**Kick-off: five-wire steering servo for the 1/12 cars**

Our toy-grade 1/12 scale cars need a steering servo, fitted to new cars and sold as a spare. Plan for 200,000 a year at a factory cost of US$2.50 or less.

**Electrical.** The car's receiver already holds the motor bridge and the position loop. It gives a reversible 5 V pair, 0.6 A (3 W) at most. Three more wires carry 5 V, ground and a position voltage, at about 1 mA. The lead needs 130 mm free length and a five-way plug at 2.5 mm pitch, and must take a 10 N pull.

**Performance at 5 V**
- 90° driven each side of centre, at 300°/s unloaded.
- 0.28 N m at stall; 6 N steady on the car's 15 mm horn.
- A child's hand can put 45 N on that horn, and fitting it takes a 100 N thumb press. Neither may break anything.
- Play at the horn within 1°.

**Fit**
- Chassis opening 41 x 20.5 mm, with a relief 10 mm wide and 3 mm deep in the middle of one end for the lead.
- Grommets on a 49 x 10 mm pattern. They clip into open-ended 4.8 mm holes in a 3 mm plate.
- Output axis upright on the centreline, 9.8 mm from the middle of the pattern toward the lead.
- Horn: 25-tooth spline, 5.9 mm across, 3.5 mm deep, held by a 2.6 mm self-tapping screw.
- Room: 30 mm below the mounting face, 17 mm above it, 62 mm overall length.
- Mass 40 g at most.

**Use.** Dry ground, dust, 0 to 40 °C, and damp storage. The car's horn has its own servo saver for crashes.

**Our shop.** We mould small plastic parts and assemble by hand. Our moulds hold the position of an axis only within a zone 0.11 mm across, and we have no labour for machining mouldings afterwards.

# The design

**What the horn asks of the motor**

The steady load is 6 N x 15 mm = 0.09 N m, a third of the 0.28 N m stall torque. The worst load is the hand: 45 N x 15 mm = 0.675 N m.

With 3 W at 5 V, I choose a bought brushed can motor giving 11,700 rpm and 1.9 mN m at stall. For 300°/s, or 50 rpm, I need about 233:1. With 0.9 efficiency a stage over four greased stages, 1.9 mN m x 233 x 0.656 = 0.29 N m. Driven backwards, the powered motor gives way at 1.9 mN m x 233 / 0.656 = 0.675 N m, so a slow hand can't load the teeth beyond that.

Three stages would save a gear, but each would need about 6.2:1. A 10-tooth pinion then wants a 62-tooth wheel, which is 18.6 mm across at module 0.3, and the gear room is 17.6 mm wide. Four stages it is: 10:50, 10:50, 10:35 and 12:32.

**Folding the train over the motor**

In a straight line the centre distances add up to 9 + 9 + 9 + 11 = 38 mm, more than the 37.4 mm inside length before any wheel has a radius. So I fold the train onto two pins. The first and third gears share a centre pin at x = -1.2. The second gear turns on an outer pin directly over the motor shaft, at x = -10.2. The output stands at x = 9.8.

This needs a small bridge over the motor pinion to carry the outer pin. The second gear is a hollow drum that covers the bridge and lifts its own pinion to the third gear's wheel.

The fold also limits the motor. The centre pin's seat reaches below the deck, beside the can. With 9 mm between axes, a 15 mm can leaves 9 - 7.5 - 0.75 = 0.75 mm between can and pin. A 17 mm can would run into the pin.

**Teeth that grow toward the output**

At stall the tooth force rises from 1.9 mN m / 1.5 mm = 1.3 N at the motor to 0.29 N m / 8 mm = 36 N at the last mesh. The modules follow it: 0.3, 0.3, 0.4 and 0.5, with face widths in mesh of 1.2, 2, 3.2 and 5.7 mm. The output wheel is 16.85 mm across its tips and clears the side walls by about 0.3 mm, so it can't grow.

Metal gears would take the hand's load more easily, but four cut wheels don't suit US$2.50. I mould the three compound gears and the output gear, each in one shot with all its features. Materials alternate so that no mesh runs a plastic on itself: nylon first gear, acetal second, glass-filled nylon third, acetal output. The third gets the glass because its 12-tooth pinion sees 0.675 N m / 8 mm = 84 N from the hand.

Of the gears, only the motor pinion is brass, turned and hobbed. It has just 0.5 mm of wall between bore and tooth root, and a knurled shaft is pressed into it.

**Pins and bearings without ball races**

Ball bearings on the output would remove play, but the cost aim rules them out. The output runs in two plain bearings: a 5.9 mm journal in the roof, and a bore on a 5.4 mm spigot that rises from the deck. Both have 0.1 mm of play, because two mouldings of ours need that to run free. Under the hand's 45 N plus the tooth force, each carries up to about 92 N, or 6 MPa on its projected area. The thumb's 100 N lands on the spigot's top ring, about 6.8 mm², at 15 MPa.

The compound gears turn on bought dowels. Taken as a point load, the last mesh bends the 1.5 mm centre pin to about 900 MPa at the hand's load: 93 N along the line of action, over 12.9 mm between supports. That calls for hardened pins. Each is pressed two diameters deep into the case and located by a socket in the roof. At the wide end of its limits a seat leaves the pin up to 0.02 mm loose; the roof still keeps the pin in, but its gears can shift that much more.

**One moulding for all four axes**

A loose bearing plate would be easy to mould, but it would add its own position error to ours. So the middle case carries the deck, the bridge, both pin seats, the motor's pilot and the output spigot. A deep bottom cover closes it below z = 11, and a top case with the ears closes it above z = 24.

All three are moulded in 30% glass-filled nylon with 1.2 mm walls and draft. Four 2 x 30 mm thread-forming screws run from below through the cover and the middle case and reach 7.3 mm into the top case. No inserts or machining are needed.

The roof stands at z = 36. The outer pin's socket ends at 36.35 and the centre pin's at 35.95, so a 1.2 mm pad with a tab covers both.

**Position, taken at the output itself**

A potentiometer on an earlier gear would need more than one turn, 480° even on the third, and would miss the play after it. I put a bought 5 kΩ unit directly under the output, with its flatted shaft keyed into the gear. Crush ribs bite 0.05 mm on each flat, so the key adds no play. Along the flats the shaft can slide 0.1 mm each way, so near centre the bearings take the tooth load. Toward the ends of travel the flats turn across that load, and part of it can reach the potentiometer's shaft; how much must be worked out against its rating.

A lug on the output wheel meets ribs under the roof at 97° each side, 7° beyond the driven range. The potentiometer's 220° is wider than the 194° between stops, so, once centred at assembly, it never takes the blow. The hand's torque puts about 108 N on the lug at 6.25 mm radius.

**The lead**

Five 1.1 mm cores leave the end wall through a moulded TPU sleeve, bonded to the ribbon and flanged behind the wall. A 10 N pull puts 0.5 MPa on the flange. The two motor cores run along the cover. The three sensor cores hang in a slack loop, so a tug doesn't reach the solder tags. The plug and contacts are bought.

**Order of assembly**

1. Press the pins into the bare middle case.
2. Fit the motor, with pinion and capacitor, and then the potentiometer from below. Two pegs and adhesive hold the motor; two clips hold the potentiometer.
3. Seat the sleeve and solder the cores in the open case.
4. Grease, then fit the first, second, output and third gears. The output goes before the third, whose wheel overlaps it.
5. Fit the top case, the bottom cover and the screws.

A fork must back the potentiometer while the output gear goes on. I estimate 50 to 65 N to push the key home, and only about 40 N from the clips. In service the unit is swapped whole.

**Check against the brief**

- *Stall torque:* missed at 40 °C, otherwise to be tested. It works out at 0.29 N m, only 4% over the target, and depends on the grease, stiffest at 0 °C. If the motor is rated at 20 °C, its winding resists about 8% more at 40 °C, which leaves 0.27 N m, so it must give at least 4% more torque.
- *Speed:* missed, if narrowly. It works out at 301°/s before the gears' drag, with no margin, so any real drag takes it below 300. The motor must run faster at the higher torque that 40 °C asks and no more than 0.6 A, by what the train's measured drag takes, and may cost more. It must still be found: 5 V x 0.6 A / 1.98 mN m ends at about 14,500 rpm, even without friction in the motor.
- *Range:* met, 90° each side.
- *Steady 6 N:* met on torque, a third of stall; wear and the motor's heat to be tested.
- *45 N hand:* to be tested, with damp gears at 40 °C. I estimate 85 MPa in the glass-filled teeth and 73 MPa at the skin of the acetal ones, past acetal's yield of about 65, if only as a rare peak. That may leave a slight set, but an acetal tooth folds only when its root yields right through, at 1.5 x 65 = 97 MPa, or about 1.5 x 55 = 83 MPa at 40 °C.
- *100 N press:* to be tested. The spigot's top sees only 15 MPa, but the press also bends the 1.3 mm deck, which has two clip windows beside the post.
- *Play within 1°:* missed. Drawn backlash gives 0.6° at the horn, and the output bearings add 0.1 mm / 8 mm = 0.7°. With the other gears shifting on their pins I expect about 2°. This is the price of plain bearings and moulded centres. I know no cheap cure, so I ask the buyer: will 2° do, or may the servo cost more, for ball bearings and closer centres than we can mould? Even then the drawn backlash and the gears' play on their pins remain, so 1° must still be shown.
- *Supply:* not shown for the motor. Its rating, 0.6 A at stall, is right at the limit, and colder copper at 0 °C draws about 8% more; its maker must guarantee 0.6 A there, or the buyer confirm that the receiver holds it. Met for the sensor, 5 V / 5 kΩ = 1 mA.
- *Opening:* met, 40 x 20.2 mm at the widest in 41 x 20.5; the sleeve, 8 mm wide, stands out 2.2 mm into the 10 x 3 mm relief.
- *Mount, output axis and horn:* met on the 49 x 10 mm pattern, 9.8 mm offset and spline. The holes are 4.8 mm at the top of a 2.9 mm ear and 0.1 mm less below, from draft; the grommets, made for 3 mm, must be tried in them. The spline stands 4.4 mm proud.
- *Room:* met, 27 of 30 mm below the mounting face, 15 of 17 mm above, 55 of 62 mm long.
- *Mass:* about 36 g estimated; to be weighed.
- *Lead:* met on length, about 150 mm for 130, and on the plug. The sleeve's bond under 10 N is to be tested.
- *Environment:* dry use only, as there are no seals. Dust can creep in along the output journal; wear to be tested. At the drawn centres, backlash leaves room for damp nylon to swell; to be tested, also with the axes at their closest.
- *Cost and volume:* not costed; parts, moulds and hand assembly at 200,000 a year must be, before release. Plain bearings, moulded gears and a case without inserts serve it.

Three more weak spots. If the axes scatter to their widest, I estimate that the contact ratio of the first two meshes falls to 0.99, so their tooth form must be reworked. At their closest, the third mesh loses 2 x 0.11 mm x tan 25° = 0.10 mm of backlash. It has 0.056 mm drawn, and its gears' play on their pins gives back 2 x 0.04 mm x tan 25° = 0.037 mm, so it can bind. So, just, can the second, which loses 0.081 mm against 0.048 + 0.029 mm. Both need thinner teeth, which add play. And if the wiper core breaks, the motor can run into a stop with an estimated 0.8 to 1.1 N m, which may damage teeth; the receiver must cut the motor when that signal is lost, which I have to ask of the buyer.

The model that follows still has the misses on speed, play and warm torque, and meshes that can bind or lose contact, and can't be released until they are settled.

design.py (build123d, millimetres) builds the pieces and their assembly, and ends with product, the parts list, where each made piece names the folder of its shop programs. Its other words: bodies: what moves as one, the first standing still; joins: how the copies of a body hold; joints: a tree, each at 0 in the pose drawn; flexible: thin and springy; stops: copies that meet at the end of a range; couples: gears, screws, belts and cables; cables: drawn only; order: each copy with the way it comes from, and how far; show: about six seconds of the product at work; part_of: the larger machine; yearly: how many are made in a year; spec: the ratings, loads, sizes and flows of such a product; drives: what moves each axis; tools: tool points with their payload; tolerances: datums, sizes and fits that matter, by piece. Part 1 of 2:

FILE: design.py
"""Five-wire RC steering servo: brushed motor, four spur meshes (233:1) and a potentiometer in a three-piece case."""
from collections import namedtuple
from math import acos, cos, pi, radians, sin, tan

from build123d import *


# Case
CASE_L, CASE_W, CASE_R = 40, 20.2, 1.6  # at the lower seam, where the draft makes the case widest
WALL = 1.2
DRAFT, TOP_DRAFT, COVER_DRAFT = 0.5, 1, 1.5
SHUT_DRAFT = 3  # where the mould's steel shuts on steel
LOWER_SEAM, UPPER_SEAM, ROOF = 11, 24, 36
TOP_L, TOP_W = 39.8, 20
SEAM_GAP = 0.15  # the cases seat on their lips, so the seams stay just open
LIP_T, LIP_H, LIP_PLAY = 0.6, 0.7, 0.075  # the play is on each side
LEAD_IN, EDGE_BREAK = 0.3, 0.2
EDGE_R, ROOT_R = 0.3, 0.5  # outside edges, inside corners
BEVEL_L, BEVEL_H = 3, 1.2  # the roof falls away at the motor end
RELIEF_R, RELIEF_H = 2, 1  # corner reliefs for the screw heads

# Ears: standard servo mount, four open holes
EAR_SPAN, EAR_Z, EAR_T, EAR_R = 55, 27, 2.9, 2.6
HOLE_X, HOLE_Y, HOLE_D, HOLE_SLOT = 49, 10, 4.8, 2.6
GUSSET_L, GUSSET_H, GUSSET_T = 1.7, 2.3, 1

# Roof
PAD_FROM, PAD_TO, PAD_W, PAD_H, PAD_R = -16, -2.7, 18.2, 1.2, 0.5
TAB_W, TAB_TO = 4, 0.3  # covers the centre pin's socket
STEP_DRAFT, STEP_R = 3, 0.15  # sides and edges of pad and plateau
PLATEAU_FROM, PLATEAU_D, PLATEAU_H, PLATEAU_R = 1.3, 18.2, 1.4, 1.5
BOSS_D, BOSS_H = 14, 0.2
MARK_X, MARK_D, MARK_DEPTH, PIP_D = -8.7, 2.4, 0.3, 1
ROOF_CORE_H, ROOF_CORE_DRAFT = 1.1, 10
CEILING = ROOF - WALL
BOSS_TOP = ROOF + PLATEAU_H + BOSS_H

# Case screws
SCREW_X, SCREW_Y = 17.5, 7.6
SCREW_D, SCREW_L, SCREW_PITCH = 2, 30, 0.7
SCREW_HEAD_D, SCREW_HEAD_H = 3.5, 0.8
SCREW_CLEAR, SCREW_PILOT, COLUMN_D, SCREW_BOSS_D = 2.3, 1.7, 4.6, 4.2

# Gear train, from the motor to the output; shift, thinning, addenda and tip clearance are in modules. The shift is plus on the pinion
# and minus on the wheel, so the centres stay standard. The glass-filled third gear gives tooth thickness to its two acetal mates.
# Backlash and tip clearance leave room for the plastics to grow with warmth and damp; under load the teeth push each pair apart
# in its bearings.
Mesh = namedtuple("Mesh", "module pinion wheel pressure_angle shift pinion_thinning wheel_thinning pinion_addendum wheel_addendum clearance")
MESH_1 = Mesh(0.3, 10, 50, 20, 0.4, 0, 0.2, 1, 0.95, 0.3)
MESH_2 = Mesh(0.3, 10, 50, 20, 0.5, 0.1, 0.06, 0.9, 1.1, 0.3)
MESH_3 = Mesh(0.4, 10, 35, 25, 0.35, -0.08, 0.22, 0.9, 1, 0.25)
MESH_4 = Mesh(0.5, 12, 32, 25, 0.05, 0.08, 0.02, 1, 0.9, 0.25)
OUTPUT_X = 9.8
CENTRE_X = OUTPUT_X - MESH_4.module * (MESH_4.pinion + MESH_4.wheel) / 2
MOTOR_X = CENTRE_X - MESH_1.module * (MESH_1.pinion + MESH_1.wheel) / 2  # the outer pin stands over the motor shaft
TRAVEL, OVERRUN = 90, 7  # driven range each side of centre, and how far beyond it the stops stand

# Levels of the train: each gear stands on its lower thrust face and may rise by END_FLOAT; faces that pass each other are GEAR_GAP apart
DECK_Z, DECK_T = 19, 1.3
END_FLOAT, GEAR_GAP, END_ROOM, TIP_CLEAR = 0.3, 0.5, 0.3, 0.25
PINION_Z, PINION_H = 20.5, 2.4
FIRST_Z, TRAIN_TOP = 20.7, 34.3
FIRST_FACE, SECOND_FACE, THIRD_FACE = 1.2, 2, 3.2
SECOND_Z = FIRST_Z + FIRST_FACE + GEAR_GAP
THIRD_Z = SECOND_Z + SECOND_FACE + GEAR_GAP
FIRST_H = THIRD_Z - FIRST_Z
DRUM_TOP = TRAIN_TOP - THIRD_FACE - GEAR_GAP
OUTPUT_Z = THIRD_Z - END_FLOAT
OUTPUT_FACE = DRUM_TOP - OUTPUT_Z
DRUM_D, DRUM_WALL, DRUM_DRAFT, HUB_Z = 10, 1.1, 6, 26.6  # the second gear's bore runs from HUB_Z to the top of the train
THIRD_HUB_TOP = 33.3  # sunk in the wheel, so that the roof's socket reaches down round the pin
WEB, OUTPUT_WEB, WEB_LEAN = 1.3, 1.6, 0.2  # webs, rims and hubs of the cored gears
GATES, FIRST_GATE_R, SECOND_GATE_R = 3, 2.9, 4.9  # each gear is gated in a ring, off its bores and thrust faces
WELL_D, WELL_DEPTH = 1.4, 0.4  # wells that take the gates' stubs

# Gear pins: each is pressed two diameters deep onto the floor of its seat in the middle case, and located by a socket in the roof
CENTRE_PIN_D, CENTRE_PIN_L, OUTER_PIN_D, OUTER_PIN_L = 1.5, 18, 1.2, 12
CENTRE_SEAT, OUTER_SEAT, PIN_ROOM = 3, 2.5, 0.25
CENTRE_PIN_Z, OUTER_PIN_Z = FIRST_Z - CENTRE_SEAT, HUB_Z - OUTER_SEAT
# Seats, sockets, bores and the motor's pilot are moulded on ground core pins, sized to 0.01 at the tool's trial
PIN_PRESS, SOCKET_PLAY, GEAR_PLAY = 0.015, 0.02, 0.04  # on the diameter
AXIS_ZONE = 0.111  # diameter of the zone that holds each gear's axis in the middle case: the closest that moulding holds
BORE_BAND, SOCKET_BAND = [-0.025, 0.04], [-0.01, 0.055]  # limits on the diameter in production
PILOT_BAND, BEARING_BAND = [-0.02, 0.055], [-0.04, 0.04]
PIN_BOSS_D, PIN_BOSS_FOOT, OUTER_THRUST_D, SEAT_FLOOR = 3.6, 4, 2.9, 0.8
DROP_CLEAR = 0.1  # the first gear drops past the outer pin's boss on its way in
HOOD_D, HOOD_MOUTH, HOOD_BORE = 6.8, 4.8, 4.6  # bridge that carries the outer pin over the motor pinion
HOOD_CEILING = OUTER_PIN_Z - SEAT_FLOOR

# Output shaft: 25-tooth standard servo spline, with a pilot hole for a 2.6 horn screw
SPLINE_D, SPLINE_ROOT, SPLINE_TEETH, SPLINE_TOP, SPLINE_CHAMFER = 5.9, 5.4, 25, 42, 0.35
SPLINE_R, SPLINE_ROUNDING = 0.15, 0.06  # radius of crests and roots, and the height that it takes off a sharp tooth
HORN_HOLE_D, HORN_HOLE_DEPTH = 2.1, 8
JOURNAL_D, SHOULDER_D, BEARING_BOSS_D = SPLINE_D, 6.8, 8.6
JOURNAL_PLAY = 0.1  # on the diameter of both bearings: the least at which two mouldings of this size run free
POST_D, SPIGOT_D, SPIGOT_TOP, OUTPUT_HUB_Z = 6, 5.4, 26.6, 23.2  # lower bearing of the output gear
LUG_W, LUG_H, LUG_TO = 3.2, 3.3, 7  # lug and stops bear a hand's 45 N on a 15 mm horn
STOP_Y, STOP_TAIL = 5.5, 5.6  # from the output axis

# Motor and potentiometer
MOTOR_D, MOTOR_L, MOTOR_SHAFT_D = 15, 16, 1.5  # the centre pin's seat passes beside the can
MOTOR_BOSS_D, MOTOR_BOSS_H, MOTOR_TAIL_H = 5, 1.3, 0.8
END_CAP, FRONT_WALL, MAGNET_BORE, ARMATURE_D, ARMATURE_L = 2, 1.2, 10.6, 10, 9
BUSH_PLAY, SHAFT_FLOAT = 0.04, 0.05  # inside the two bought units
MOTOR_TAB_Y, MOTOR_TAB_W, MOTOR_TAB_H, TAG_T = 5.5, 1.6, 1.5, 0.3
MOTOR_HOLE_Y, MOTOR_HOLE_D, MOTOR_HOLE_DEPTH, PEG_D = 5, 1.6, 1, 1.3  # two holes in the front face
KNURL_D = 1.6  # the shaft's end bites into the pinion's drilled bore
MOTOR_PILOT_PLAY, POT_PILOT_PLAY = 0.02, 0.12  # on the diameter: the motor's pilot sets the first mesh
POCKET_PLAY = 0.12  # on each side
POCKET_Z, RIB_T, GUIDE_T, CHEEK_W = 13, 1, 0.8, 7
WIPER_D, WIPER_Z, WIPER_H = 7.4, -3, 2
POT_W, POT_H, POT_R, POT_Z = 10, 4.6, 0.8, 16.6  # POT_Z is its seat
POT_BUSH_D, POT_BUSH_H, POT_SHAFT_D, POT_FLATS, POT_SHAFT_TOP = 4, 4, 3, 2, 32
POT_TAG_X, POT_TAG_PITCH, POT_TAG_W, POT_TAG_H = -4.5, 2.5, 1, 3
CLIP_W, CLIP_T, CLIP_BARB, CLIP_NOSE, CLIP_WINDOW, CLIP_GAP = 3, 1, 0.5, 1.4, 1, 0.15
BARB_Z, POT_SIDE = POT_Z - POT_H - CLIP_GAP, POT_W / 2 + POCKET_PLAY
KEY_PLAY, KEY_SLIDE = 0.06, 0.2  # across the flats, and along them, the way that the teeth and the track rod push
KEY_Z, KEY_RIB_PITCH, CHEEK_RIB_PITCH = 28.4, 1.6, 5.4
CRUSH, CRUSH_R = 0.05, 0.3  # ribs take up the play at the potentiometer's flats and body, so it has no lost motion
CAP_X, CAP_Z, CAP_D, CAP_T = 10, 6.5, 5, 2.5  # from the motor axis and the solder joints
CAP_PITCH, CAP_LEAD_D, CAP_KNEE = 2.5, 0.45, 7
SOLDER_Z = 2.1  # middle of the motor's wires and of the capacitor's leads

# Lead
CORE_D, CORES = 1.1, 5
CORE_COLOURS = ("#7a3e2a", "#f0a81e", "white", "#d82c2c", "black")
RIBBON = [
    ((25.3, 2, 12.7), (24.5, -2.3, 11.9)), ((29.3, 0.3, 13), (27.9, -2.3, 10.1)),
    ((33.6, -2.2, 11.7), (32, -2.7, 7.6)), ((37.1, -4.7, 10.2), (35.6, -3.9, 6.1)),
    ((38.8, -7.3, 8.8), (37.8, -5.7, 4.7)), ((39.5, -10, 7.5), (39.4, -8.1, 3.4)),
    ((39.9, -13.1, 6.1), (40.2, -11.6, 1.9)), ((39.4, -16.5, 5.1), (39.9, -16, 0.9)),
    ((37.5, -19, 5), (38.1, -20.2, 0.9)), ((34.2, -21.1, 5.6), (35.3, -24, 2.3)),
    ((31.1, -23.4, 7), (33, -27, 5.2)), ((29.2, -26.3, 11.3), (31.5, -29.9, 10.1)),
    ((30.6, -26.7, 15.7), (32.7, -30.5, 14.7)), ((33.6, -25.8, 18.5), (35.5, -29.8, 17.6)),
    ((37.2, -24.3, 19.4), (39, -28.3, 18.5)), ((40.7, -22.6, 18.2), (42.4, -26.7, 17.3)),
    ((43.2, -20.9, 15.2), (44.9, -25, 14.5)), ((43.5, -20.1, 10.8), (45.7, -24, 10.4)),
    ((42.1, -20.5, 6.2), (44.9, -24, 5.7)), ((39.7, -22.2, 3.1), (42.8, -25.4, 2.5)),
    ((36.8, -24.8, 1.7), (40, -27.8, 0.9)), ((33.3, -28.7, 2.1), (36.6, -31.5, 0.9)),
    ((31.3, -32.7, 4.6), (34.3, -35.4, 2.7)), ((31.5, -35.9, 9.2), (34, -38.9, 6.9)),
    ((34.5, -37.4, 14.1), (36.4, -40.8, 11.7)), ((38.8, -37.4, 16.8), (40.1, -41.1, 14.8)),
    ((43.8, -36.6, 18.2), (44.7, -40.7, 16.6)), ((50, -35.6, 18.6), (50.8, -39.9, 17.6)),
    ((56.8, -34.4, 18.4), (57.2, -38.8, 17.7)), ((61.5, -33.9, 16.6), (61.6, -38.6, 16.3)),
    ((66.4, -33.5, 13.6), (66.7, -39.4, 13.2)), ((69, -32.9, 11.5), (69.4, -41.2, 10.5)),
]
SLEEVE_W, SLEEVE_H, SLEEVE_OUT, SLEEVE_R = 8, 4, 2.2, 0.6
NECK_L, NECK_SQUEEZE = WALL + 0.1, 0.4  # the closed case pinches the neck on the ribbon
NECK_W, NECK_H, FLANGE_W, FLANGE_H, FLANGE_T = 7.2, 2.8, 9, 4.6, 1
SLEEVE_Z = LOWER_SEAM + NECK_H / 2  # it lies in a notch of the middle case, on the cover's rim
BEND_R, LOOP_Z = 3.5, 3.5  # inside, the cores turn down from the sleeve and hang in a slack loop

# Plug: five-way XH housing, 2.5 pitch
PLUG_PITCH, PLUG_L, PLUG_W, PLUG_T = 2.5, 7.8, 13.2, 4.1
PLUG_FLANGE_W, PLUG_FLANGE_L, PLUG_FLANGE_H = 14.8, 0.9, 0.6
PLUG_KEY_Y, PLUG_KEY_W, PLUG_KEY_H = 3.2, 0.8, 1
CAVITY_W, CAVITY_H, CAVITY_L = 1.9, 2.4, 7.2
CONTACT_X, CONTACT_T, LANCE_X, LANCE_H = 0.5, 0.2, 5.2, 0.4
PLUG_PLACE = Location((71.9, -36.9, 7.91), (6, 44, 10))

ON_BASE = (Align.CENTER, Align.CENTER, Align.MIN)


def level(z):
    return Plane.XY.offset(z)


def lean(height, angle=DRAFT):
    """How far a drafted wall leans over that height."""
    return height * tan(radians(angle))


def corners():
    return GridLocations(2 * SCREW_X, 2 * SCREW_Y, 2, 2)


def outline(length, width, inset=0):
    """Plan of the case, inset from its outer face."""
    with BuildSketch(mode=Mode.PRIVATE) as plan:
        RectangleRounded(length - 2 * inset, width - 2 * inset, CASE_R - inset)
    return plan.sketch


def room(length, width, mouth, floor, draft):
    """The hollow of a case part, from its mouth to its floor."""
    with BuildPart(mode=Mode.PRIVATE) as hollow:
        with BuildSketch(level(mouth)):
            RectangleRounded(length - 2 * WALL, width - 2 * WALL, WALL)
        extrude(amount=floor - mouth, taper=draft)
        fillet(hollow.edges().group_by(Axis.Z)[-1 if floor > mouth else 0], ROOT_R)
    return hollow.part


def corner_bosses(diameter):
    """Plan of four round bosses about the screws, merged into the walls."""
    with BuildSketch(mode=Mode.PRIVATE) as plan:
        with corners():
            Circle(diameter / 2)
        add(outline(TOP_L, TOP_W, WALL - 0.35), mode=Mode.INTERSECT)
    return plan.sketch


def facing_down(z, x=0):
    return Plane(origin=(x, 0, z), x_dir=(1, 0, 0), z_dir=(0, 0, -1))


def pinion_tip(mesh):
    return mesh.module * (mesh.pinion / 2 + mesh.pinion_addendum + mesh.shift)


def pinion_root(mesh):
    return mesh.module * (mesh.pinion / 2 - mesh.wheel_addendum - mesh.clearance + mesh.shift)


def wheel_tip(mesh):
    return mesh.module * (mesh.wheel / 2 + mesh.wheel_addendum - mesh.shift)


def wheel_root(mesh):
    return mesh.module * (mesh.wheel / 2 - mesh.pinion_addendum - mesh.clearance - mesh.shift)


def polar(radius, angle):
    return radius * cos(angle), radius * sin(angle)


def involute_gear(mesh, teeth, shift, thinning, root, tip):
    """Outline of a spur gear with a tooth on +X; each root is one full round, tangent to both flanks."""
    alpha = radians(mesh.pressure_angle)
    base = mesh.module * teeth / 2 * cos(alpha)

    def roll(radius):
        return acos(min(base / radius, 1))

    def half_tooth(radius):
        return (pi / 2 + 2 * shift * tan(alpha) - thinning) / teeth + tan(alpha) - alpha - tan(roll(radius)) + roll(radius)

    def round_bottom(radius):
        """The root radius of a round that touches the flanks at that radius."""
        half_gap = pi / teeth - half_tooth(radius)
        return radius * (cos(half_gap) - sin(half_gap) * tan(pi / 4 - (roll(radius) + half_gap) / 2))

    start = min((root + (tip - root) * n / 1000 for n in range(1000)), key=lambda radius: abs(round_bottom(radius) - root))
    radii = [start + (tip - start) * part for part in (0, 0.1, 0.3, 0.6, 1)]
    foot, pitch = half_tooth(start), 2 * pi / teeth
    with BuildSketch(mode=Mode.PRIVATE) as gear:
        with BuildLine():
            for middle in (n * pitch for n in range(teeth)):
                for side in (-1, 1):
                    Spline([polar(r, middle + side * half_tooth(r)) for r in radii])
                ThreePointArc([polar(tip, middle + side * half_tooth(tip)) for side in (-1, 0, 1)])
                ThreePointArc(polar(start, middle + foot), polar(root, middle + pitch / 2), polar(start, middle + pitch - foot))
        make_face()
    return gear.sketch


def pinion(mesh):
    return involute_gear(mesh, mesh.pinion, mesh.shift, mesh.pinion_thinning, pinion_root(mesh), pinion_tip(mesh))


def wheel(mesh):
    return involute_gear(mesh, mesh.wheel, -mesh.shift, mesh.wheel_thinning, wheel_root(mesh), wheel_tip(mesh))


def rim_at(part, z, radius, x=0):
    """The circular edge of that radius about (x, 0) at height z."""
    rounds = part.edges().filter_by(GeomType.CIRCLE)
    return [e for e in rounds if (e.arc_center - Vector(x, 0, z)).length < 0.001 and abs(e.radius - radius) < 0.04]


def roof_cores(inset):
    """Plan of the hollows under pad and plateau."""
    with BuildSketch(mode=Mode.PRIVATE) as plan:
        with Locations((OUTPUT_X, 0)):
            Circle(PLATEAU_D / 2 - inset)
        with Locations((PLATEAU_FROM + inset, 0)):
            Rectangle(PLATEAU_D, PLATEAU_D, align=(Align.MAX, Align.CENTER), mode=Mode.SUBTRACT)
        with Locations(((PAD_FROM + PAD_TO) / 2, 0)):
            RectangleRounded(PAD_TO - PAD_FROM - 2 * inset, PAD_W - 2 * inset, PLATEAU_R)
    return plan.sketch


def bevel(drop):
    """The wedge that is taken off the roof at the motor end, lowered by drop."""
    end, fall = -TOP_L / 2, BEVEL_H / BEVEL_L
    with BuildPart(mode=Mode.PRIVATE) as wedge:
        with BuildSketch(Plane.XZ):
            Polygon((end - 1, ROOF - drop - BEVEL_H - fall), (end + BEVEL_L + 1, ROOF - drop + fall), (end - 1, ROOF - drop + fall), align=None)
        extrude(amount=CASE_W, both=True)
    return wedge.part


def ear_blends():
    """Fillets between the tops of the ears and the end walls."""
    foot = EAR_Z + EAR_T
    with BuildPart(mode=Mode.PRIVATE) as blends:
        with BuildSketch(level(EAR_Z)):
            add(outline(TOP_L, TOP_W))
        extrude(amount=EAR_T + 2 * ROOT_R, taper=TOP_DRAFT)
        with Locations((0, 0, foot - ROOT_R)):
            Box(EAR_SPAN, 2 * TOP_W, ROOT_R, align=ON_BASE)
        fillet(blends.faces().filter_by(Plane.XY).sort_by(Axis.Z)[-2].inner_wires()[0].edges(), ROOT_R)
        with BuildSketch(level(foot - ROOT_R)):
            Rectangle(TOP_L + 4 * ROOT_R, TOP_W - 2 * EDGE_R)
        extrude(amount=3 * ROOT_R, taper=STEP_DRAFT, mode=Mode.INTERSECT)
    return blends.part


def stop_face(y):
    """Where the face of a stop crosses y at the roof: it lies flat on the lug's drafted flank."""
    angle, flank = radians(TRAVEL + OVERRUN), LUG_W / 2 - lean(ROOF - DRUM_TOP, TOP_DRAFT)
    return OUTPUT_X - flank / sin(angle) + y / tan(angle)


def make_top_case():
    seat = UPPER_SEAM + LIP_H
    bosses_z = TRAIN_TOP + END_FLOAT
    with BuildPart() as case:
        # Shell, parted at the underside of the ears
        for to, angle in ((ROOF, TOP_DRAFT), (UPPER_SEAM + SEAM_GAP, DRAFT)):
            with BuildSketch(level(EAR_Z)):
                add(outline(TOP_L, TOP_W))
            extrude(amount=to - EAR_Z, taper=angle)
        add(bevel(0), mode=Mode.SUBTRACT)
        fillet([e for e in case.edges() if e.bounding_box().min.Z > ROOF - 2 * BEVEL_H], EDGE_R)

        # Ears with their open holes, root blends and gussets
        with BuildSketch(level(EAR_Z)):
            RectangleRounded(EAR_SPAN, TOP_W, EAR_R)
        extrude(amount=EAR_T, taper=TOP_DRAFT)
        with BuildSketch(level(EAR_Z + EAR_T)):
            with GridLocations(HOLE_X, HOLE_Y, 2, 2):
                Circle(HOLE_D / 2)
            with GridLocations(EAR_SPAN, HOLE_Y, 2, 2):
                Rectangle(EAR_SPAN - HOLE_X, HOLE_SLOT)
        extrude(amount=-EAR_T, taper=TOP_DRAFT, mode=Mode.SUBTRACT)
        mouths = [e for e in case.edges() if e.bounding_box().size.Z > EAR_T / 2 and abs(e.center().X) > HOLE_X / 2 + HOLE_D / 4]
        fillet([e for e in mouths if abs(abs(e.center().Y) - HOLE_Y / 2) < HOLE_SLOT / 2 + EDGE_BREAK], EDGE_R)
        add(ear_blends())
        with BuildSketch(Plane.XZ):
            root, foot = TOP_L / 2 - EDGE_R, EAR_Z + EAR_T
            Polygon((root, foot), (TOP_L / 2 + GUSSET_L, foot), (root, foot + GUSSET_H), align=None)
            mirror(about=Plane.YZ)
        extrude(amount=GUSSET_T / 2, both=True)

        # Pad over the gear pins, with its round mark: a pip in a shallow well
        with BuildSketch(level(ROOF)):
            with Locations(((PAD_FROM + PAD_TO) / 2, 0)):
                RectangleRounded(PAD_TO - PAD_FROM, PAD_W, PAD_R)
            with Locations((PAD_TO, 0)):
                SlotCenterPoint((0, 0), (TAB_TO - TAB_W / 2 - PAD_TO, 0), TAB_W)
        extrude(amount=PAD_H, taper=STEP_DRAFT)
        fillet(case.edges().group_by(Axis.Z)[-1], STEP_R)
        with Locations((MARK_X, 0, ROOF + PAD_H - MARK_DEPTH)):
            Cone(MARK_D / 2 - MARK_DEPTH, MARK_D / 2, MARK_DEPTH, align=ON_BASE, mode=Mode.SUBTRACT)
            Cone(PIP_D / 2, PIP_D / 2 - 0.05, MARK_DEPTH, align=ON_BASE)

        # D-shaped plateau and output boss
        with BuildSketch(level(ROOF)) as plateau:
            with Locations((OUTPUT_X, 0)):
                Circle(PLATEAU_D / 2)
                Rectangle(OUTPUT_X - PLATEAU_FROM, PLATEAU_D, align=(Align.MAX, Align.CENTER))
            with Locations((PLATEAU_FROM, 0)):
                Rectangle(PLATEAU_D, PLATEAU_D, align=(Align.MAX, Align.CENTER), mode=Mode.SUBTRACT)
            fillet([v for v in plateau.vertices().group_by(Axis.X)[0] if abs(v.Y) > PLATEAU_D / 2 - 0.1], PLATEAU_R)
        extrude(amount=PLATEAU_H, taper=STEP_DRAFT)
        fillet(case.edges().group_by(Axis.Z)[-1], STEP_R)
        with Locations((OUTPUT_X, 0, ROOF + PLATEAU_H)):
            Cone(BOSS_D / 2, BOSS_D / 2 - BOSS_H, BOSS_H, align=ON_BASE)

        # Gear room, cored up under pad and plateau
        add(room(TOP_L, TOP_W, UPPER_SEAM, CEILING, DRAFT) - bevel(WALL), mode=Mode.SUBTRACT)
        with BuildSketch(level(CEILING)):
            add(roof_cores(WALL))
        extrude(amount=ROOF_CORE_H, taper=ROOF_CORE_DRAFT, mode=Mode.SUBTRACT)

        # Screw bosses and the rebate for the middle case's lip
        with BuildSketch(level(CEILING)):
            add(corner_bosses(SCREW_BOSS_D))
        extrude(amount=seat - CEILING, taper=DRAFT)
        with BuildSketch(level(UPPER_SEAM)):
            add(outline(TOP_L, TOP_W, WALL - LIP_T - LIP_PLAY))
        extrude(amount=LIP_H, mode=Mode.SUBTRACT)
        with Locations((0, 0, seat)), corners():
            depth = CEILING - BEVEL_H / 2 - seat  # cored up to the roof, against sink
            Cone(SCREW_PILOT / 2 + lean(depth) / 2, SCREW_PILOT / 2 - lean(depth) / 2, depth, align=ON_BASE, mode=Mode.SUBTRACT)
            Cone(SCREW_CLEAR / 2, SCREW_PILOT / 2, SCREW_PITCH, align=ON_BASE, mode=Mode.SUBTRACT)

        # Pin sockets and output bearing; their thrust faces end short of the third gear's teeth
        for x, mouth, face, pin, top in ((MOTOR_X, bosses_z, OUTER_THRUST_D, OUTER_PIN_D, OUTER_PIN_Z + OUTER_PIN_L),
                                         (CENTRE_X, THIRD_HUB_TOP + END_FLOAT, PIN_BOSS_D, CENTRE_PIN_D, CENTRE_PIN_Z + CENTRE_PIN_L)):
            with Locations((x, 0, mouth)):
                Cone(face / 2, PIN_BOSS_FOOT / 2, ROOF - mouth, align=ON_BASE)
            with Locations(facing_down(mouth, x)):
                CounterSinkHole((pin + SOCKET_PLAY) / 2, pin / 2 + LEAD_IN, top + PIN_ROOM - mouth, 90)
        with BuildSketch(level(ROOF)):
            with Locations((OUTPUT_X, 0)):
                Circle(BEARING_BOSS_D / 2)
        extrude(amount=CEILING - ROOF, taper=TOP_DRAFT)
        with Locations((OUTPUT_X, 0, bosses_z)):
            Cone(SHOULDER_D / 2, SHOULDER_D / 2 + CEILING - bosses_z, CEILING - bosses_z, align=ON_BASE)
        with Locations(facing_down(bosses_z, OUTPUT_X)):
            CounterSinkHole((JOURNAL_D + JOURNAL_PLAY) / 2, JOURNAL_D / 2 + EDGE_BREAK, BOSS_TOP - bosses_z, 60)

        # Two buttressed stops, which the output gear's lug meets only beyond the driven range
        with BuildSketch(level(ROOF)):
            tail, back, wall = OUTPUT_X - STOP_TAIL, STOP_Y + WALL, TOP_W / 2 - WALL / 2
            Polygon((tail, STOP_Y), (stop_face(STOP_Y), STOP_Y), (stop_face(wall), wall), (stop_face(wall) - WALL, wall),
                    (stop_face(back) - WALL, back), (tail, back), align=None)
            mirror(about=Plane.XZ)
        extrude(amount=DRUM_TOP + GEAR_GAP - ROOF, taper=TOP_DRAFT)
        with Locations((stop_face(back) - WALL, 0, CEILING)), GridLocations(0, 2 * back, 1, 2):  # the roof is solid behind them
            Cylinder(RIB_T, WALL, align=ON_BASE)
    return case.part


def clip_pair(*profile):
    """A (y, z) profile on both sides of the potentiometer, between the drafted flanks that the clips share with their mould blades."""
    with BuildPart(mode=Mode.PRIVATE) as pair:
        with BuildSketch(Plane.YZ.offset(OUTPUT_X)):
            Polygon(*profile, align=None)
            mirror(about=Plane.YZ)
        extrude(amount=CLIP_W, both=True)
        with BuildSketch(Plane.XZ):
            flank = [(CLIP_W / 2 + lean(z - BARB_Z, SHUT_DRAFT), z) for z in (0, ROOF)]
            Polygon([(OUTPUT_X + x, z) for x, z in flank] + [(OUTPUT_X - x, z) for x, z in reversed(flank)], align=None)
        extrude(amount=CASE_W, both=True, mode=Mode.INTERSECT)
    return pair.part


def clip_windows():
    """Room of the two mould blades that reach through the deck and form the barbs of the potentiometer's clips."""
    top, inner = DECK_Z + DECK_T, POT_SIDE - CLIP_WINDOW
    return clip_pair((inner, BARB_Z), (POT_SIDE, BARB_Z), (POT_SIDE + lean(top - BARB_Z, TOP_DRAFT), top),
                     (inner - lean(top - BARB_Z, SHUT_DRAFT), top))


def first_gear_way(z, clearance):
    """The room through which the first gear's wheel drops onto its pin, from z up."""
    radius, height = wheel_tip(MESH_1) + clearance, HUB_Z - z
    with BuildPart(mode=Mode.PRIVATE) as way:
        with Locations((CENTRE_X, 0, z)):
            Cone(radius, radius + lean(height), height, align=ON_BASE)
    return way.part


def make_middle_case():
    deck_top, lip_top, seat = DECK_Z + DECK_T, UPPER_SEAM + LIP_H, LOWER_SEAM + LIP_H
    with BuildPart() as case:
        # Shell with a lip on top, the deck, and a rebate below
        with BuildSketch(level(LOWER_SEAM + SEAM_GAP)):
            add(outline(CASE_L, CASE_W))
        extrude(amount=UPPER_SEAM - LOWER_SEAM - SEAM_GAP, taper=DRAFT)
        with BuildSketch(level(UPPER_SEAM)):
            add(outline(TOP_L, TOP_W, WALL - LIP_T))
        extrude(amount=LIP_H, taper=STEP_DRAFT)
        add(room(TOP_L, TOP_W, lip_top, deck_top, DRAFT), mode=Mode.SUBTRACT)
        add(room(CASE_L, CASE_W, LOWER_SEAM, DECK_Z, DRAFT), mode=Mode.SUBTRACT)

        # Screw columns; above the deck they are as slim as the top case's bosses, so that the output wheel passes them
        for diameter, start, end in ((COLUMN_D, DECK_Z, seat), (SCREW_BOSS_D, deck_top, lip_top)):
            with BuildSketch(level(start)):
                add(corner_bosses(diameter))
            extrude(amount=end - start, taper=DRAFT)
        with BuildSketch(level(LOWER_SEAM)):
            add(outline(CASE_L, CASE_W, WALL - LIP_T - LIP_PLAY))
        extrude(amount=LIP_H, mode=Mode.SUBTRACT)
        with Locations((0, 0, seat)), corners():
            Cone(SCREW_CLEAR / 2 + lean(lip_top - seat), SCREW_CLEAR / 2, lip_top - seat, align=ON_BASE, mode=Mode.SUBTRACT)
            Cone(SCREW_CLEAR / 2 + LEAD_IN, SCREW_CLEAR / 2, 2 * LEAD_IN, align=ON_BASE, mode=Mode.SUBTRACT)

        # Bridge over the motor pinion, cut back so that the first gear runs clear of it
        with BuildSketch(level(deck_top)):
            with Locations((MOTOR_X, 0)):
                Circle(HOOD_D / 2)
        extrude(amount=HOOD_CEILING + WALL - deck_top, taper=TOP_DRAFT)
        add(first_gear_way(deck_top, TIP_CLEAR), mode=Mode.SUBTRACT)
        with Locations((MOTOR_X, 0, DECK_Z)):
            Cone(HOOD_MOUTH / 2, HOOD_BORE / 2, HOOD_CEILING - DECK_Z, align=ON_BASE, mode=Mode.SUBTRACT)
        with Locations(facing_down(DECK_Z, MOTOR_X)):
            CounterSinkHole((MOTOR_BOSS_D + MOTOR_PILOT_PLAY) / 2, MOTOR_BOSS_D / 2 + LEAD_IN, MOTOR_BOSS_H + END_ROOM, 90)

        # Bosses of the two gear pins: one on the bridge, and one through the deck, cut back for the motor's can
        can, floor = MOTOR_D / 2 + POCKET_PLAY, CENTRE_PIN_Z - SEAT_FLOOR
        with Locations((MOTOR_X, 0, HOOD_CEILING)):
            Cone(PIN_BOSS_FOOT / 2, PIN_BOSS_D / 2, HUB_Z - HOOD_CEILING, align=ON_BASE)
        add(first_gear_way(HOOD_CEILING, DROP_CLEAR), mode=Mode.SUBTRACT)
        with Locations((CENTRE_X, 0, deck_top)):
            Cone(PIN_BOSS_FOOT / 2, PIN_BOSS_D / 2, FIRST_Z - deck_top, align=ON_BASE)
        with BuildSketch(level(DECK_Z)):
            with Locations((CENTRE_X, 0)):
                Circle(PIN_BOSS_D / 2)
            with Locations((MOTOR_X + can, 0)):
                Rectangle(PIN_BOSS_D, PIN_BOSS_D, align=(Align.MAX, Align.CENTER), mode=Mode.SUBTRACT)
        extrude(amount=floor - DECK_Z, taper=DRAFT)

        # Post that seats the potentiometer below the deck and carries the output gear above it
        bush, shaft, shoulder = (POT_BUSH_D + POT_PILOT_PLAY) / 2, POT_SHAFT_D / 2 + TIP_CLEAR, OUTPUT_HUB_Z - GEAR_GAP
        with BuildSketch(level(DECK_Z)):
            with Locations((OUTPUT_X, 0)):
                Circle(POT_BUSH_D / 2 + WALL)
        extrude(amount=POT_Z - DECK_Z, taper=TOP_DRAFT)
        with Locations((OUTPUT_X, 0, deck_top)):
            Cone(POST_D / 2, POST_D / 2 - lean(shoulder - deck_top, TOP_DRAFT), shoulder - deck_top, align=ON_BASE)
        with Locations((OUTPUT_X, 0, shoulder)):
            Cylinder(SPIGOT_D / 2, SPIGOT_TOP - shoulder, align=ON_BASE)
        fillet(rim_at(case, deck_top, POST_D / 2, OUTPUT_X) + rim_at(case, deck_top, PIN_BOSS_FOOT / 2, CENTRE_X), EDGE_R)
        chamfer(rim_at(case, SPIGOT_TOP, SPIGOT_D / 2, OUTPUT_X), LEAD_IN)
        with Locations((OUTPUT_X, 0, POT_Z)):
            Cone(bush + LEAD_IN, bush, LEAD_IN, align=ON_BASE, mode=Mode.SUBTRACT)
            Cone(bush + lean(POT_BUSH_H + END_ROOM), bush, POT_BUSH_H + END_ROOM, align=ON_BASE, mode=Mode.SUBTRACT)
            Cone(shaft + lean(SPIGOT_TOP - POT_Z, TOP_DRAFT), shaft, SPIGOT_TOP - POT_Z, align=ON_BASE, mode=Mode.SUBTRACT)

        # Motor pocket: a cross wall and three ribs; two ribbed cheeks keep the potentiometer from turning
        with BuildSketch(level(DECK_Z)):
            with Locations((MOTOR_X + can + RIB_T / 2, 0)):
                Rectangle(RIB_T, CASE_W - WALL)
            with Locations((MOTOR_X, 0)), PolarLocations(can, 3, 90, 270):
                Rectangle(CASE_W / 2 - WALL / 2 - can, GUIDE_T, align=(Align.MIN, Align.CENTER))
        extrude(amount=POCKET_Z - DECK_Z, taper=DRAFT)
        with BuildSketch(level(DECK_Z)):
            with Locations((OUTPUT_X, 0)), GridLocations(2 * POT_SIDE + RIB_T, 0, 2, 1):
                Rectangle(RIB_T, CHEEK_W)
        cheek_h = DECK_Z - POT_Z + POT_H / 2
        extrude(amount=-cheek_h, taper=DRAFT)
        with Locations(facing_down(DECK_Z, OUTPUT_X)), GridLocations(POT_W + 2 * (CRUSH_R - CRUSH), CHEEK_RIB_PITCH, 2, 2):
            Cone(CRUSH_R + lean(DECK_Z - POT_Z), CRUSH_R - lean(POT_H / 2), cheek_h, align=ON_BASE)

        # Press seats of the two gear pins
        for x, top, pin, depth in ((MOTOR_X, HUB_Z, OUTER_PIN_D, OUTER_SEAT), (CENTRE_X, FIRST_Z, CENTRE_PIN_D, CENTRE_SEAT)):
            with Locations((x, 0, top)):
                CounterSinkHole((pin - PIN_PRESS) / 2, pin / 2 + EDGE_BREAK / 2, depth, 40)

        # Two pegs enter the holes in the motor's face and take its torque
        with Locations(facing_down(DECK_Z, MOTOR_X)), GridLocations(0, 2 * MOTOR_HOLE_Y, 1, 2):
            Cone(PEG_D / 2, (PEG_D - EDGE_BREAK) / 2, MOTOR_HOLE_DEPTH - END_ROOM, align=ON_BASE)

        # Two clips under the potentiometer, moulded through windows in the deck
        back, nose = POT_SIDE + CLIP_T, BARB_Z - CLIP_NOSE
        add(clip_pair((POT_SIDE - CLIP_BARB, DECK_Z), (POT_SIDE - CLIP_BARB, BARB_Z - LEAD_IN), (POT_SIDE + TIP_CLEAR, nose),
                      (back, nose), (back + lean(DECK_Z - nose, TOP_DRAFT), DECK_Z)))
        add(clip_windows(), mode=Mode.SUBTRACT)

        # Notch for the sleeve
        with Locations((CASE_L / 2 - WALL / 2, 0, SLEEVE_Z)):
            Box(2 * WALL, NECK_W, NECK_H, mode=Mode.SUBTRACT)
    return case.part


def make_bottom_cover():
    lip_top = LOWER_SEAM + LIP_H
    with BuildPart() as cover:
        with BuildSketch(level(LOWER_SEAM)):
            add(outline(CASE_L, CASE_W))
        extrude(amount=-LOWER_SEAM, taper=COVER_DRAFT)
        fillet(cover.edges().group_by(Axis.Z)[0], EDGE_R)
        with BuildSketch(level(LOWER_SEAM)):
            add(outline(CASE_L, CASE_W, WALL - LIP_T))
        extrude(amount=LIP_H, taper=STEP_DRAFT)
        add(room(CASE_L, CASE_W, lip_top, WALL, COVER_DRAFT), mode=Mode.SUBTRACT)

        # Screw columns on raised corner floors
        for diameter, top in ((2 * (RELIEF_R + WALL), RELIEF_H + WALL), (COLUMN_D, lip_top)):
            with BuildSketch(level(WALL)):
                add(corner_bosses(diameter))
            extrude(amount=top - WALL, taper=DRAFT)

        # Corner reliefs and screw holes
        with BuildSketch():
            with GridLocations(2 * (SCREW_X + RELIEF_R), 2 * (SCREW_Y + RELIEF_R), 2, 2):
                RectangleRounded(4 * RELIEF_R, 4 * RELIEF_R, RELIEF_R)
        extrude(amount=RELIEF_H, mode=Mode.SUBTRACT)
        with Locations(facing_down(RELIEF_H)), corners():
            CounterSinkHole(SCREW_CLEAR / 2, SCREW_CLEAR / 2 + EDGE_BREAK / 2, WALL - RELIEF_H, 60)
        with Locations((0, 0, WALL)), corners():
            Cone(SCREW_CLEAR / 2, SCREW_CLEAR / 2 + lean(lip_top - WALL), lip_top - WALL, align=ON_BASE, mode=Mode.SUBTRACT)

        # Ring that backs up the motor's tail
        with BuildSketch(level(WALL)):
            with Locations((MOTOR_X, 0)):
                Circle(MOTOR_BOSS_D / 2)
                Circle(MOTOR_BOSS_D / 2 - RIB_T, mode=Mode.SUBTRACT)
        extrude(amount=DECK_Z - MOTOR_L - MOTOR_TAIL_H - END_ROOM - WALL)

        # The lip is left off under the sleeve
        with Locations((CASE_L / 2 - WALL / 2, 0, SLEEVE_Z)):
            Box(2 * WALL, NECK_W, NECK_H, mode=Mode.SUBTRACT)
    return cover.part


def make_cable_sleeve():
    """Origin in the middle of the ribbon, on the outer face of the end wall."""
    with BuildPart() as sleeve:
        with BuildSketch(Plane.YZ):
            RectangleRounded(SLEEVE_W, SLEEVE_H, SLEEVE_R)
        extrude(amount=SLEEVE_OUT)
        # The neck lies in the notch, and the flange behind the wall takes the pull
        with BuildSketch(Plane.YZ):
            Rectangle(NECK_W, NECK_H + NECK_SQUEEZE)
        extrude(amount=-NECK_L)
        with BuildSketch(Plane.YZ.offset(-NECK_L)):
            RectangleRounded(FLANGE_W, FLANGE_H, EDGE_R)
        extrude(amount=-FLANGE_T)
        with BuildSketch(Plane.YZ):
            SlotOverall(CORES * CORE_D, CORE_D)
        extrude(amount=SLEEVE_OUT + NECK_L, both=True, mode=Mode.SUBTRACT)
    return sleeve.part


def make_motor_pinion():
    with BuildPart() as gear:
        extrude(pinion(MESH_1), PINION_H, dir=(0, 0, 1))
        with Locations(facing_down(0)):
            CounterSinkHole(MOTOR_SHAFT_D / 2, MOTOR_SHAFT_D / 2 + LEAD_IN, PINION_H, 90)
    return gear.part


def gates(radius):
    return PolarLocations(radius, GATES)


def gate_well():
    """A well for a gate's stub, sunk below the plane that it is placed on."""
    with BuildPart(mode=Mode.PRIVATE) as well:
        with Locations((0, 0, -WELL_DEPTH)):
            Cone(WELL_D / 2 - WELL_DEPTH / 2, WELL_D / 2, WELL_DEPTH, align=ON_BASE)
    return well.part


def make_first_gear():
    bore = (CENTRE_PIN_D + GEAR_PLAY) / 2
    with BuildPart() as gear:
        extrude(wheel(MESH_1), FIRST_FACE, dir=(0, 0, 1))
        extrude(pinion(MESH_2), FIRST_H, dir=(0, 0, 1))
        with Locations(facing_down(0)):
            CounterSinkHole(bore, bore + LEAD_IN, FIRST_H, 90)
            with gates(FIRST_GATE_R):
                add(gate_well(), mode=Mode.SUBTRACT)
    return gear.part


def make_second_gear():
    bore = (OUTER_PIN_D + GEAR_PLAY) / 2
    drum, hub, top = DRUM_TOP - SECOND_Z, HUB_Z - SECOND_Z, TRAIN_TOP - SECOND_Z
    with BuildPart() as gear:
        extrude(wheel(MESH_2), SECOND_FACE, dir=(0, 0, 1))
        # The hollow drum sits over the bridge and lifts the pinion to the third gear's wheel
        Cone(DRUM_D / 2, DRUM_D / 2 - lean(drum, DRUM_DRAFT), drum, align=ON_BASE)
        fillet(gear.edges().group_by(Axis.Z)[-1], ROOT_R)
        fillet(rim_at(gear, SECOND_FACE, DRUM_D / 2 - lean(SECOND_FACE, DRUM_DRAFT)), EDGE_R)
        with BuildSketch(Plane.XZ) as hollow:
            inner, ceiling = DRUM_D / 2 - DRUM_WALL, drum - WALL
            Polygon((0, 0), (inner, 0), (inner - lean(ceiling, DRUM_DRAFT), ceiling), (PIN_BOSS_D / 2, ceiling),
                    (PIN_BOSS_D / 2 - lean(ceiling - hub, DRUM_DRAFT), hub), (0, hub), align=None)
            fillet(hollow.vertices().group_by(Axis.Y)[-1], ROOT_R)
        revolve(axis=Axis.Z, mode=Mode.SUBTRACT)
        with BuildSketch(level(drum)):
            add(pinion(MESH_3))
        extrude(amount=top - drum)
        with Locations(facing_down(hub)):
            CounterSinkHole(bore, bore + LEAD_IN, top - hub, 90)
        with Locations(facing_down(0)), gates(SECOND_GATE_R):
            add(gate_well(), mode=Mode.SUBTRACT)
    return gear.part


def make_third_gear():
    bore, top = (CENTRE_PIN_D + GEAR_PLAY) / 2, TRAIN_TOP - THIRD_Z
    with BuildPart() as gear:
        with BuildSketch():
            add(pinion(MESH_4), rotation=180 / MESH_4.pinion)
        extrude(amount=top - THIRD_FACE)
        with BuildSketch(level(top - THIRD_FACE)):
            add(wheel(MESH_3))
        extrude(amount=THIRD_FACE)
        # Cored from above to an even web between hub and rim; the gates lie on its floor
        with BuildSketch(Plane.XZ) as recess:
            hub, rim, floor = PIN_BOSS_FOOT / 2, wheel_root(MESH_3) - WEB, top - THIRD_FACE + WEB
            thrust = THIRD_HUB_TOP - THIRD_Z
            Polygon((0, top), (0, thrust), (hub, thrust), (hub + WEB_LEAN, floor), (rim - WEB_LEAN, floor), (rim, top), align=None)
            fillet(recess.vertices().group_by(Axis.Y)[0], ROOT_R)
        revolve(axis=Axis.Z, mode=Mode.SUBTRACT)
        with Locations(facing_down(0)):
            CounterSinkHole(bore, bore + LEAD_IN, top, 90)
    return gear.part


def pot_key(across=0, along=0):
    """Section of the potentiometer's flatted shaft, with play across and along its flats."""
    with BuildSketch(mode=Mode.PRIVATE) as key:
        Circle((POT_SHAFT_D + along) / 2)
        Rectangle(POT_FLATS + across, 2 * POT_SHAFT_D, mode=Mode.INTERSECT)
    return key.sketch

def make_output_gear():
    shoulder, neck, top = TRAIN_TOP - OUTPUT_Z, BOSS_TOP - OUTPUT_Z, SPLINE_TOP - OUTPUT_Z
    bearing, mouth, floor, key = (SPIGOT_D + JOURNAL_PLAY) / 2, OUTPUT_HUB_Z - OUTPUT_Z, SPIGOT_TOP - OUTPUT_Z, KEY_Z - OUTPUT_Z
    with BuildPart() as gear:
        # Splined end, chamfered to lead the horn on
        with BuildSketch(level(neck)) as serration:
            sharp = (SPLINE_D / 2 + SPLINE_ROUNDING, SPLINE_ROOT / 2 - SPLINE_ROUNDING)
            Polygon([polar(sharp[n % 2], n * pi / SPLINE_TEETH) for n in range(2 * SPLINE_TEETH)], align=None)
            fillet(serration.vertices(), SPLINE_R)
        extrude(amount=top - neck)
        with BuildSketch(Plane.XZ):
            start = SPLINE_D / 2 - SPLINE_CHAMFER
            Polygon((start, top), (start + 1, top - 1), (start + 1, top), align=None)
        revolve(axis=Axis.Z, mode=Mode.SUBTRACT)

        # Journal, thrust shoulder, wheel and stop lug
        with Locations((0, 0, shoulder)):
            Cylinder(JOURNAL_D / 2, neck - shoulder, align=ON_BASE)
        with Locations((0, 0, OUTPUT_FACE)):
            Cone(SHOULDER_D / 2 + lean(shoulder - OUTPUT_FACE), SHOULDER_D / 2, shoulder - OUTPUT_FACE, align=ON_BASE)
        extrude(wheel(MESH_4), OUTPUT_FACE, dir=(0, 0, 1))
        with BuildSketch(level(OUTPUT_FACE)):
            Rectangle(LUG_TO, LUG_W, align=(Align.MIN, Align.CENTER))
        extrude(amount=LUG_H, taper=TOP_DRAFT)

        # From below: the cored ring, the hub whose bore runs on the post, and the keyed socket with its ribs
        with BuildSketch(Plane.XZ) as recess:
            hub, rim, web = bearing + WEB, wheel_root(MESH_4) - WEB, OUTPUT_FACE - OUTPUT_WEB
            Polygon((hub, 0), (rim, 0), (rim - 2 * WEB_LEAN, web), (hub + 2 * WEB_LEAN, web), align=None)
            fillet(recess.vertices().group_by(Axis.Y)[-1], ROOT_R)
        revolve(axis=Axis.Z, mode=Mode.SUBTRACT)
        with Locations((0, 0, mouth)):
            Cone(hub - WEB_LEAN / 2, hub, -mouth, align=ON_BASE)
        with Locations(facing_down(mouth)):
            CounterSinkHole(bearing, bearing + LEAD_IN, floor - mouth, 90)
        with Locations((0, 0, floor)):
            way = POT_SHAFT_D / 2 + LEAD_IN
            Cone(way + lean(key - floor, STEP_DRAFT), way, key - floor, align=ON_BASE, mode=Mode.SUBTRACT)
        with BuildSketch(level(key)):
            add(pot_key(KEY_PLAY, KEY_SLIDE))
            with GridLocations(POT_FLATS + 2 * (CRUSH_R - CRUSH), KEY_RIB_PITCH, 2, 2):
                Circle(CRUSH_R, mode=Mode.SUBTRACT)
        extrude(amount=POT_SHAFT_TOP + END_ROOM - OUTPUT_Z - key, mode=Mode.SUBTRACT)
        with BuildSketch(level(key)):
            add(pot_key(2 * LEAD_IN, 2 * LEAD_IN))
        extrude(amount=4 * LEAD_IN, taper=20, mode=Mode.SUBTRACT)

        with Locations((0, 0, top)):
            CounterSinkHole(HORN_HOLE_D / 2, HORN_HOLE_D / 2 + EDGE_BREAK, HORN_HOLE_DEPTH, 90)
    return gear.part


def make_motor():
    """Can, end cap and solder tabs; origin on the front face."""
    with BuildPart() as motor:
        with Locations((0, 0, -MOTOR_L)):
            Cylinder(MOTOR_D / 2, MOTOR_L, align=ON_BASE)
        fillet(motor.edges().group_by(Axis.Z)[-1], 2 * LEAD_IN)
        with Locations((0, 0, -MOTOR_L - MOTOR_TAIL_H)):
            Cylinder(MOTOR_BOSS_D / 2, MOTOR_TAIL_H + MOTOR_L + MOTOR_BOSS_H, align=ON_BASE)
        chamfer(motor.edges().group_by(Axis.Z)[-1], LEAD_IN)
        with Locations((0, 0, -MOTOR_L - MOTOR_TAB_H)), GridLocations(0, 2 * MOTOR_TAB_Y, 1, 2):
            Box(MOTOR_TAB_W, TAG_T, MOTOR_TAB_H, align=ON_BASE)
        with Locations((0, 0, -MOTOR_L)):
            Cylinder((MOTOR_SHAFT_D + BUSH_PLAY) / 2, MOTOR_L + MOTOR_BOSS_H, align=ON_BASE, mode=Mode.SUBTRACT)
        with Locations((0, 0, END_CAP - MOTOR_L)):
            Cylinder(MAGNET_BORE / 2, MOTOR_L - END_CAP - FRONT_WALL, align=ON_BASE, mode=Mode.SUBTRACT)
        with GridLocations(0, 2 * MOTOR_HOLE_Y, 1, 2):
            Hole(MOTOR_HOLE_D / 2, MOTOR_HOLE_DEPTH)
    return motor.part


def make_motor_rotor():
    """Shaft and armature; origin on the motor's front face."""
    with BuildPart() as rotor:
        with Locations((0, 0, SHAFT_FLOAT - MOTOR_L)):
            Cylinder(MOTOR_SHAFT_D / 2, MOTOR_L - SHAFT_FLOAT + PINION_Z + PINION_H - DECK_Z, align=ON_BASE)
        with Locations((0, 0, PINION_Z - DECK_Z)):
            Cylinder(KNURL_D / 2, PINION_H, align=ON_BASE)
        chamfer(rotor.edges().group_by(Axis.Z)[-1], LEAD_IN)
        with Locations((0, 0, END_CAP + SHAFT_FLOAT - MOTOR_L)):
            Cylinder(MOTOR_SHAFT_D, MOTOR_L - END_CAP - FRONT_WALL - 2 * SHAFT_FLOAT, align=ON_BASE)
        with Locations((0, 0, -FRONT_WALL - 1 - ARMATURE_L)):
            Cylinder(ARMATURE_D / 2, ARMATURE_L, align=ON_BASE)
    return rotor.part


def make_capacitor():
    """Origin on the motor axis; the leads lie along the outer faces of the motor tabs, and the disc stands beside the can."""
    y, foot = MOTOR_TAB_Y + (TAG_T + CAP_LEAD_D) / 2, CAP_Z - CAP_D / 2 - 0.8
    with BuildPart() as capacitor:
        with BuildLine() as lead:
            FilletPolyline((-MOTOR_TAB_W / 4, y, 0), (CAP_KNEE, y, 0), (CAP_X, CAP_PITCH / 2, foot), (CAP_X, CAP_PITCH / 2, CAP_Z),
                           radius=2 * CAP_LEAD_D)
        with BuildSketch(Plane(origin=lead.wire() @ 0, z_dir=lead.wire() % 0)):
            Circle(CAP_LEAD_D / 2)
        sweep(path=lead.wire())
        mirror(about=Plane.XZ)
        with Locations((CAP_X, 0, CAP_Z)):
            Cylinder(CAP_D / 2, CAP_T, rotation=(0, 90, 0))
        fillet([e for e in capacitor.edges().filter_by(GeomType.CIRCLE) if abs(e.radius - CAP_D / 2) < 0.001], CAP_T / 3)
    return capacitor.part


def make_potentiometer():
    """Body, bush and three tags; origin on the seating face."""
    with BuildPart() as pot:
        with BuildSketch():
            RectangleRounded(POT_W, POT_W, POT_R)
        extrude(amount=-POT_H)
        chamfer(pot.edges().group_by(Axis.Z)[-1], LEAD_IN)
        Cylinder(POT_BUSH_D / 2, POT_BUSH_H, align=ON_BASE)
        chamfer(pot.edges().group_by(Axis.Z)[-1], LEAD_IN)
        with Locations((POT_TAG_X, 0, -POT_H - POT_TAG_H)), GridLocations(0, POT_TAG_PITCH, 1, 3):
            Box(TAG_T, POT_TAG_W, POT_TAG_H, align=ON_BASE)
        with Locations((0, 0, WIPER_Z)):
            Cylinder(WIPER_D / 2 + END_ROOM, WIPER_H, align=ON_BASE, mode=Mode.SUBTRACT)
            Cylinder((POT_SHAFT_D + BUSH_PLAY) / 2, POT_BUSH_H - WIPER_Z, align=ON_BASE, mode=Mode.SUBTRACT)
    return pot.part


def make_potentiometer_shaft():
    """Wiper disc and flatted shaft; origin on the body's seating face."""
    flats = KEY_Z - END_ROOM - POT_Z
    with BuildPart() as shaft:
        with Locations((0, 0, WIPER_Z + SHAFT_FLOAT)):
            Cylinder(WIPER_D / 2, WIPER_H - 2 * SHAFT_FLOAT, align=ON_BASE)
            Cylinder(POT_SHAFT_D / 2, flats - WIPER_Z - SHAFT_FLOAT, align=ON_BASE)
        with BuildSketch(level(flats)):
            add(pot_key())
        extrude(amount=POT_SHAFT_TOP - POT_Z - flats)
        chamfer(shaft.edges().group_by(Axis.Z)[-1], LEAD_IN)
    return shaft.part


def make_pin(diameter, length):
    with BuildPart() as pin:
        Cylinder(diameter / 2, length, align=ON_BASE)
        chamfer(pin.edges().filter_by(GeomType.CIRCLE), diameter / 10)
    return pin.part


def make_centre_pin():
    return make_pin(CENTRE_PIN_D, CENTRE_PIN_L)


def make_outer_pin():
    return make_pin(OUTER_PIN_D, OUTER_PIN_L)


def make_case_screw():
    with BuildPart() as screw:
        Cylinder(SCREW_HEAD_D / 2, SCREW_HEAD_H, align=ON_BASE)
        fillet(screw.edges().group_by(Axis.Z)[-1], 0.4)
        with Locations((0, 0, -SCREW_L)):
            Cylinder(SCREW_D / 2, SCREW_L, align=ON_BASE)
        chamfer(screw.edges().group_by(Axis.Z)[0], 0.4)
        for plane in (Plane.XZ, Plane.YZ):  # cross recess
            with BuildSketch(plane):
                Polygon((-1, SCREW_HEAD_H), (-0.3, -0.2), (0.3, -0.2), (1, SCREW_HEAD_H), align=None)
            extrude(amount=0.22, both=True, mode=Mode.SUBTRACT)
    return screw.part


def ways():
    return GridLocations(0, PLUG_PITCH, 1, CORES)


def make_plug_housing():
    """Origin in the middle of the wire face; it plugs in along +X, and the lance windows look up."""
    from_back = (Align.MIN, Align.CENTER, Align.CENTER)
    with BuildPart() as plug:
        Box(PLUG_L, PLUG_W, PLUG_T, align=from_back)
        chamfer(plug.faces().sort_by(Axis.X)[-1].edges(), EDGE_R)
        with Locations((0, 0, PLUG_FLANGE_H / 2)):
            Box(PLUG_FLANGE_L, PLUG_FLANGE_W, PLUG_T + PLUG_FLANGE_H, align=from_back)
        with BuildSketch(Plane.XZ):  # two polarising keys
            under = -PLUG_T / 2
            Polygon((0, under), (0, under - PLUG_KEY_H), (PLUG_L - 2, under - PLUG_KEY_H), (PLUG_L - 0.6, under), align=None)
        key = extrude(amount=PLUG_KEY_W / 2, both=True, mode=Mode.PRIVATE)
        with GridLocations(0, 2 * PLUG_KEY_Y, 1, 2):
            add(key)
        with ways():
            Box(CAVITY_L, CAVITY_W, CAVITY_H, align=from_back, mode=Mode.SUBTRACT)
            Box(PLUG_L, 0.9, 0.9, align=from_back, mode=Mode.SUBTRACT)
        with BuildSketch():  # lance windows
            with ways():
                with Locations((LANCE_X + 0.4, 0)):
                    Rectangle(0.8, CAVITY_W - 0.2)
                with Locations((LANCE_X - 1.2, 0.4 - CAVITY_W / 2)):
                    Rectangle(2.8, 0.6)
                with Locations((LANCE_X + 1.2, 0.2)):
                    Rectangle(1.1, 0.8)
        extrude(amount=PLUG_T, mode=Mode.SUBTRACT)
    return plug.part


def make_socket_contact():
    """Crimp barrel, socket box and lance, in the housing's frame."""
    width, height = CAVITY_W - 0.06, CAVITY_H - 0.06
    with BuildPart() as contact:
        with BuildSketch(Plane.YZ.offset(CONTACT_X)):
            Rectangle(width, height)
            with Locations((0, -CONTACT_T)):
                Rectangle(width - 2 * CONTACT_T, height, mode=Mode.SUBTRACT)
        extrude(amount=CAVITY_L - CONTACT_X - 0.05)
        with BuildSketch(Plane.YZ.offset(CONTACT_X)):  # wings crimped on the core
            Rectangle(width, CORE_D + 2 * CONTACT_T)
            Circle(CORE_D / 2, mode=Mode.SUBTRACT)
            Rectangle(0.1, height, mode=Mode.SUBTRACT)
        extrude(amount=1.5)
        root, back = CAVITY_L - 0.5, height / 2
        with Locations((LANCE_X - 0.2, 0, back)):
            Box(root - LANCE_X + 0.2, 0.9, 2 * CONTACT_T, align=(Align.MIN, Align.CENTER, Align.CENTER), mode=Mode.SUBTRACT)
        with BuildSketch(Plane.XZ):
            tip, knee = LANCE_X + 0.03, LANCE_X + 0.8
            Polygon((root, back), (knee, back), (tip, back + LANCE_H), (tip, back + LANCE_H - CONTACT_T),
                    (knee, back - CONTACT_T), (root, back - CONTACT_T), align=None)
        extrude(amount=0.3, both=True)
    return contact.part


if __name__ == "__main__":
    screw, contact = make_case_screw(), make_socket_contact()
    assembly = Compound(children=[
        Location((0, 0, 0)) * make_middle_case(),  # Middle case-1
        Location((0, 0, 0)) * make_top_case(),  # Top case-1
        Location((0, 0, 0)) * make_bottom_cover(),  # Bottom cover-1
        Location((CASE_L / 2, 0, SLEEVE_Z)) * make_cable_sleeve(),  # Cable sleeve-1
        Location((MOTOR_X, 0, DECK_Z)) * make_motor(),  # Motor-1
        Location((MOTOR_X, 0, DECK_Z)) * make_motor_rotor(),  # Motor rotor-1
        Location((MOTOR_X, 0, SOLDER_Z)) * make_capacitor(),  # Capacitor-1
        Location((MOTOR_X, 0, PINION_Z)) * make_motor_pinion(),  # Motor pinion-1
        Location((CENTRE_X, 0, CENTRE_PIN_Z)) * make_centre_pin(),  # Centre pin-1
        Location((MOTOR_X, 0, OUTER_PIN_Z)) * make_outer_pin(),  # Outer pin-1
        Location((CENTRE_X, 0, FIRST_Z), (0, 0, 180 / MESH_2.pinion)) * make_first_gear(),  # First gear-1
        Location((MOTOR_X, 0, SECOND_Z)) * make_second_gear(),  # Second gear-1
        Location((CENTRE_X, 0, THIRD_Z)) * make_third_gear(),  # Third gear-1
        Location((OUTPUT_X, 0, OUTPUT_Z)) * make_output_gear(),  # Output gear-1
        Location((OUTPUT_X, 0, POT_Z)) * make_potentiometer(),  # Potentiometer-1
        Location((OUTPUT_X, 0, POT_Z)) * make_potentiometer_shaft(),  # Potentiometer shaft-1
        *[Location((0, 0, RELIEF_H)) * place * Rotation(180, 0, 0) * screw for place in corners().locations],  # Case screw
        PLUG_PLACE * make_plug_housing(),  # Plug housing-1
        *[PLUG_PLACE * place * contact for place in ways().locations],  # Socket contact
    ])

UP, DOWN = [0, 0, 1], [0, 0, -1]
MOTOR = f"brushed DC can motor {MOTOR_D} x {MOTOR_L}, 5 V 0.6 A stall, 11700 rpm, 1.9 mN m, knurled 1.5 mm shaft"
POT = "rotary potentiometer 5 kOhm linear, 10 x 10, 220 deg, flatted 3 mm shaft"
PIN = "hardened and ground dowel pin"
SCREWS = [f"Case screw-{n + 1}" for n in range(4)]
CONTACTS = [f"Socket contact-{n + 1}" for n in range(CORES)]
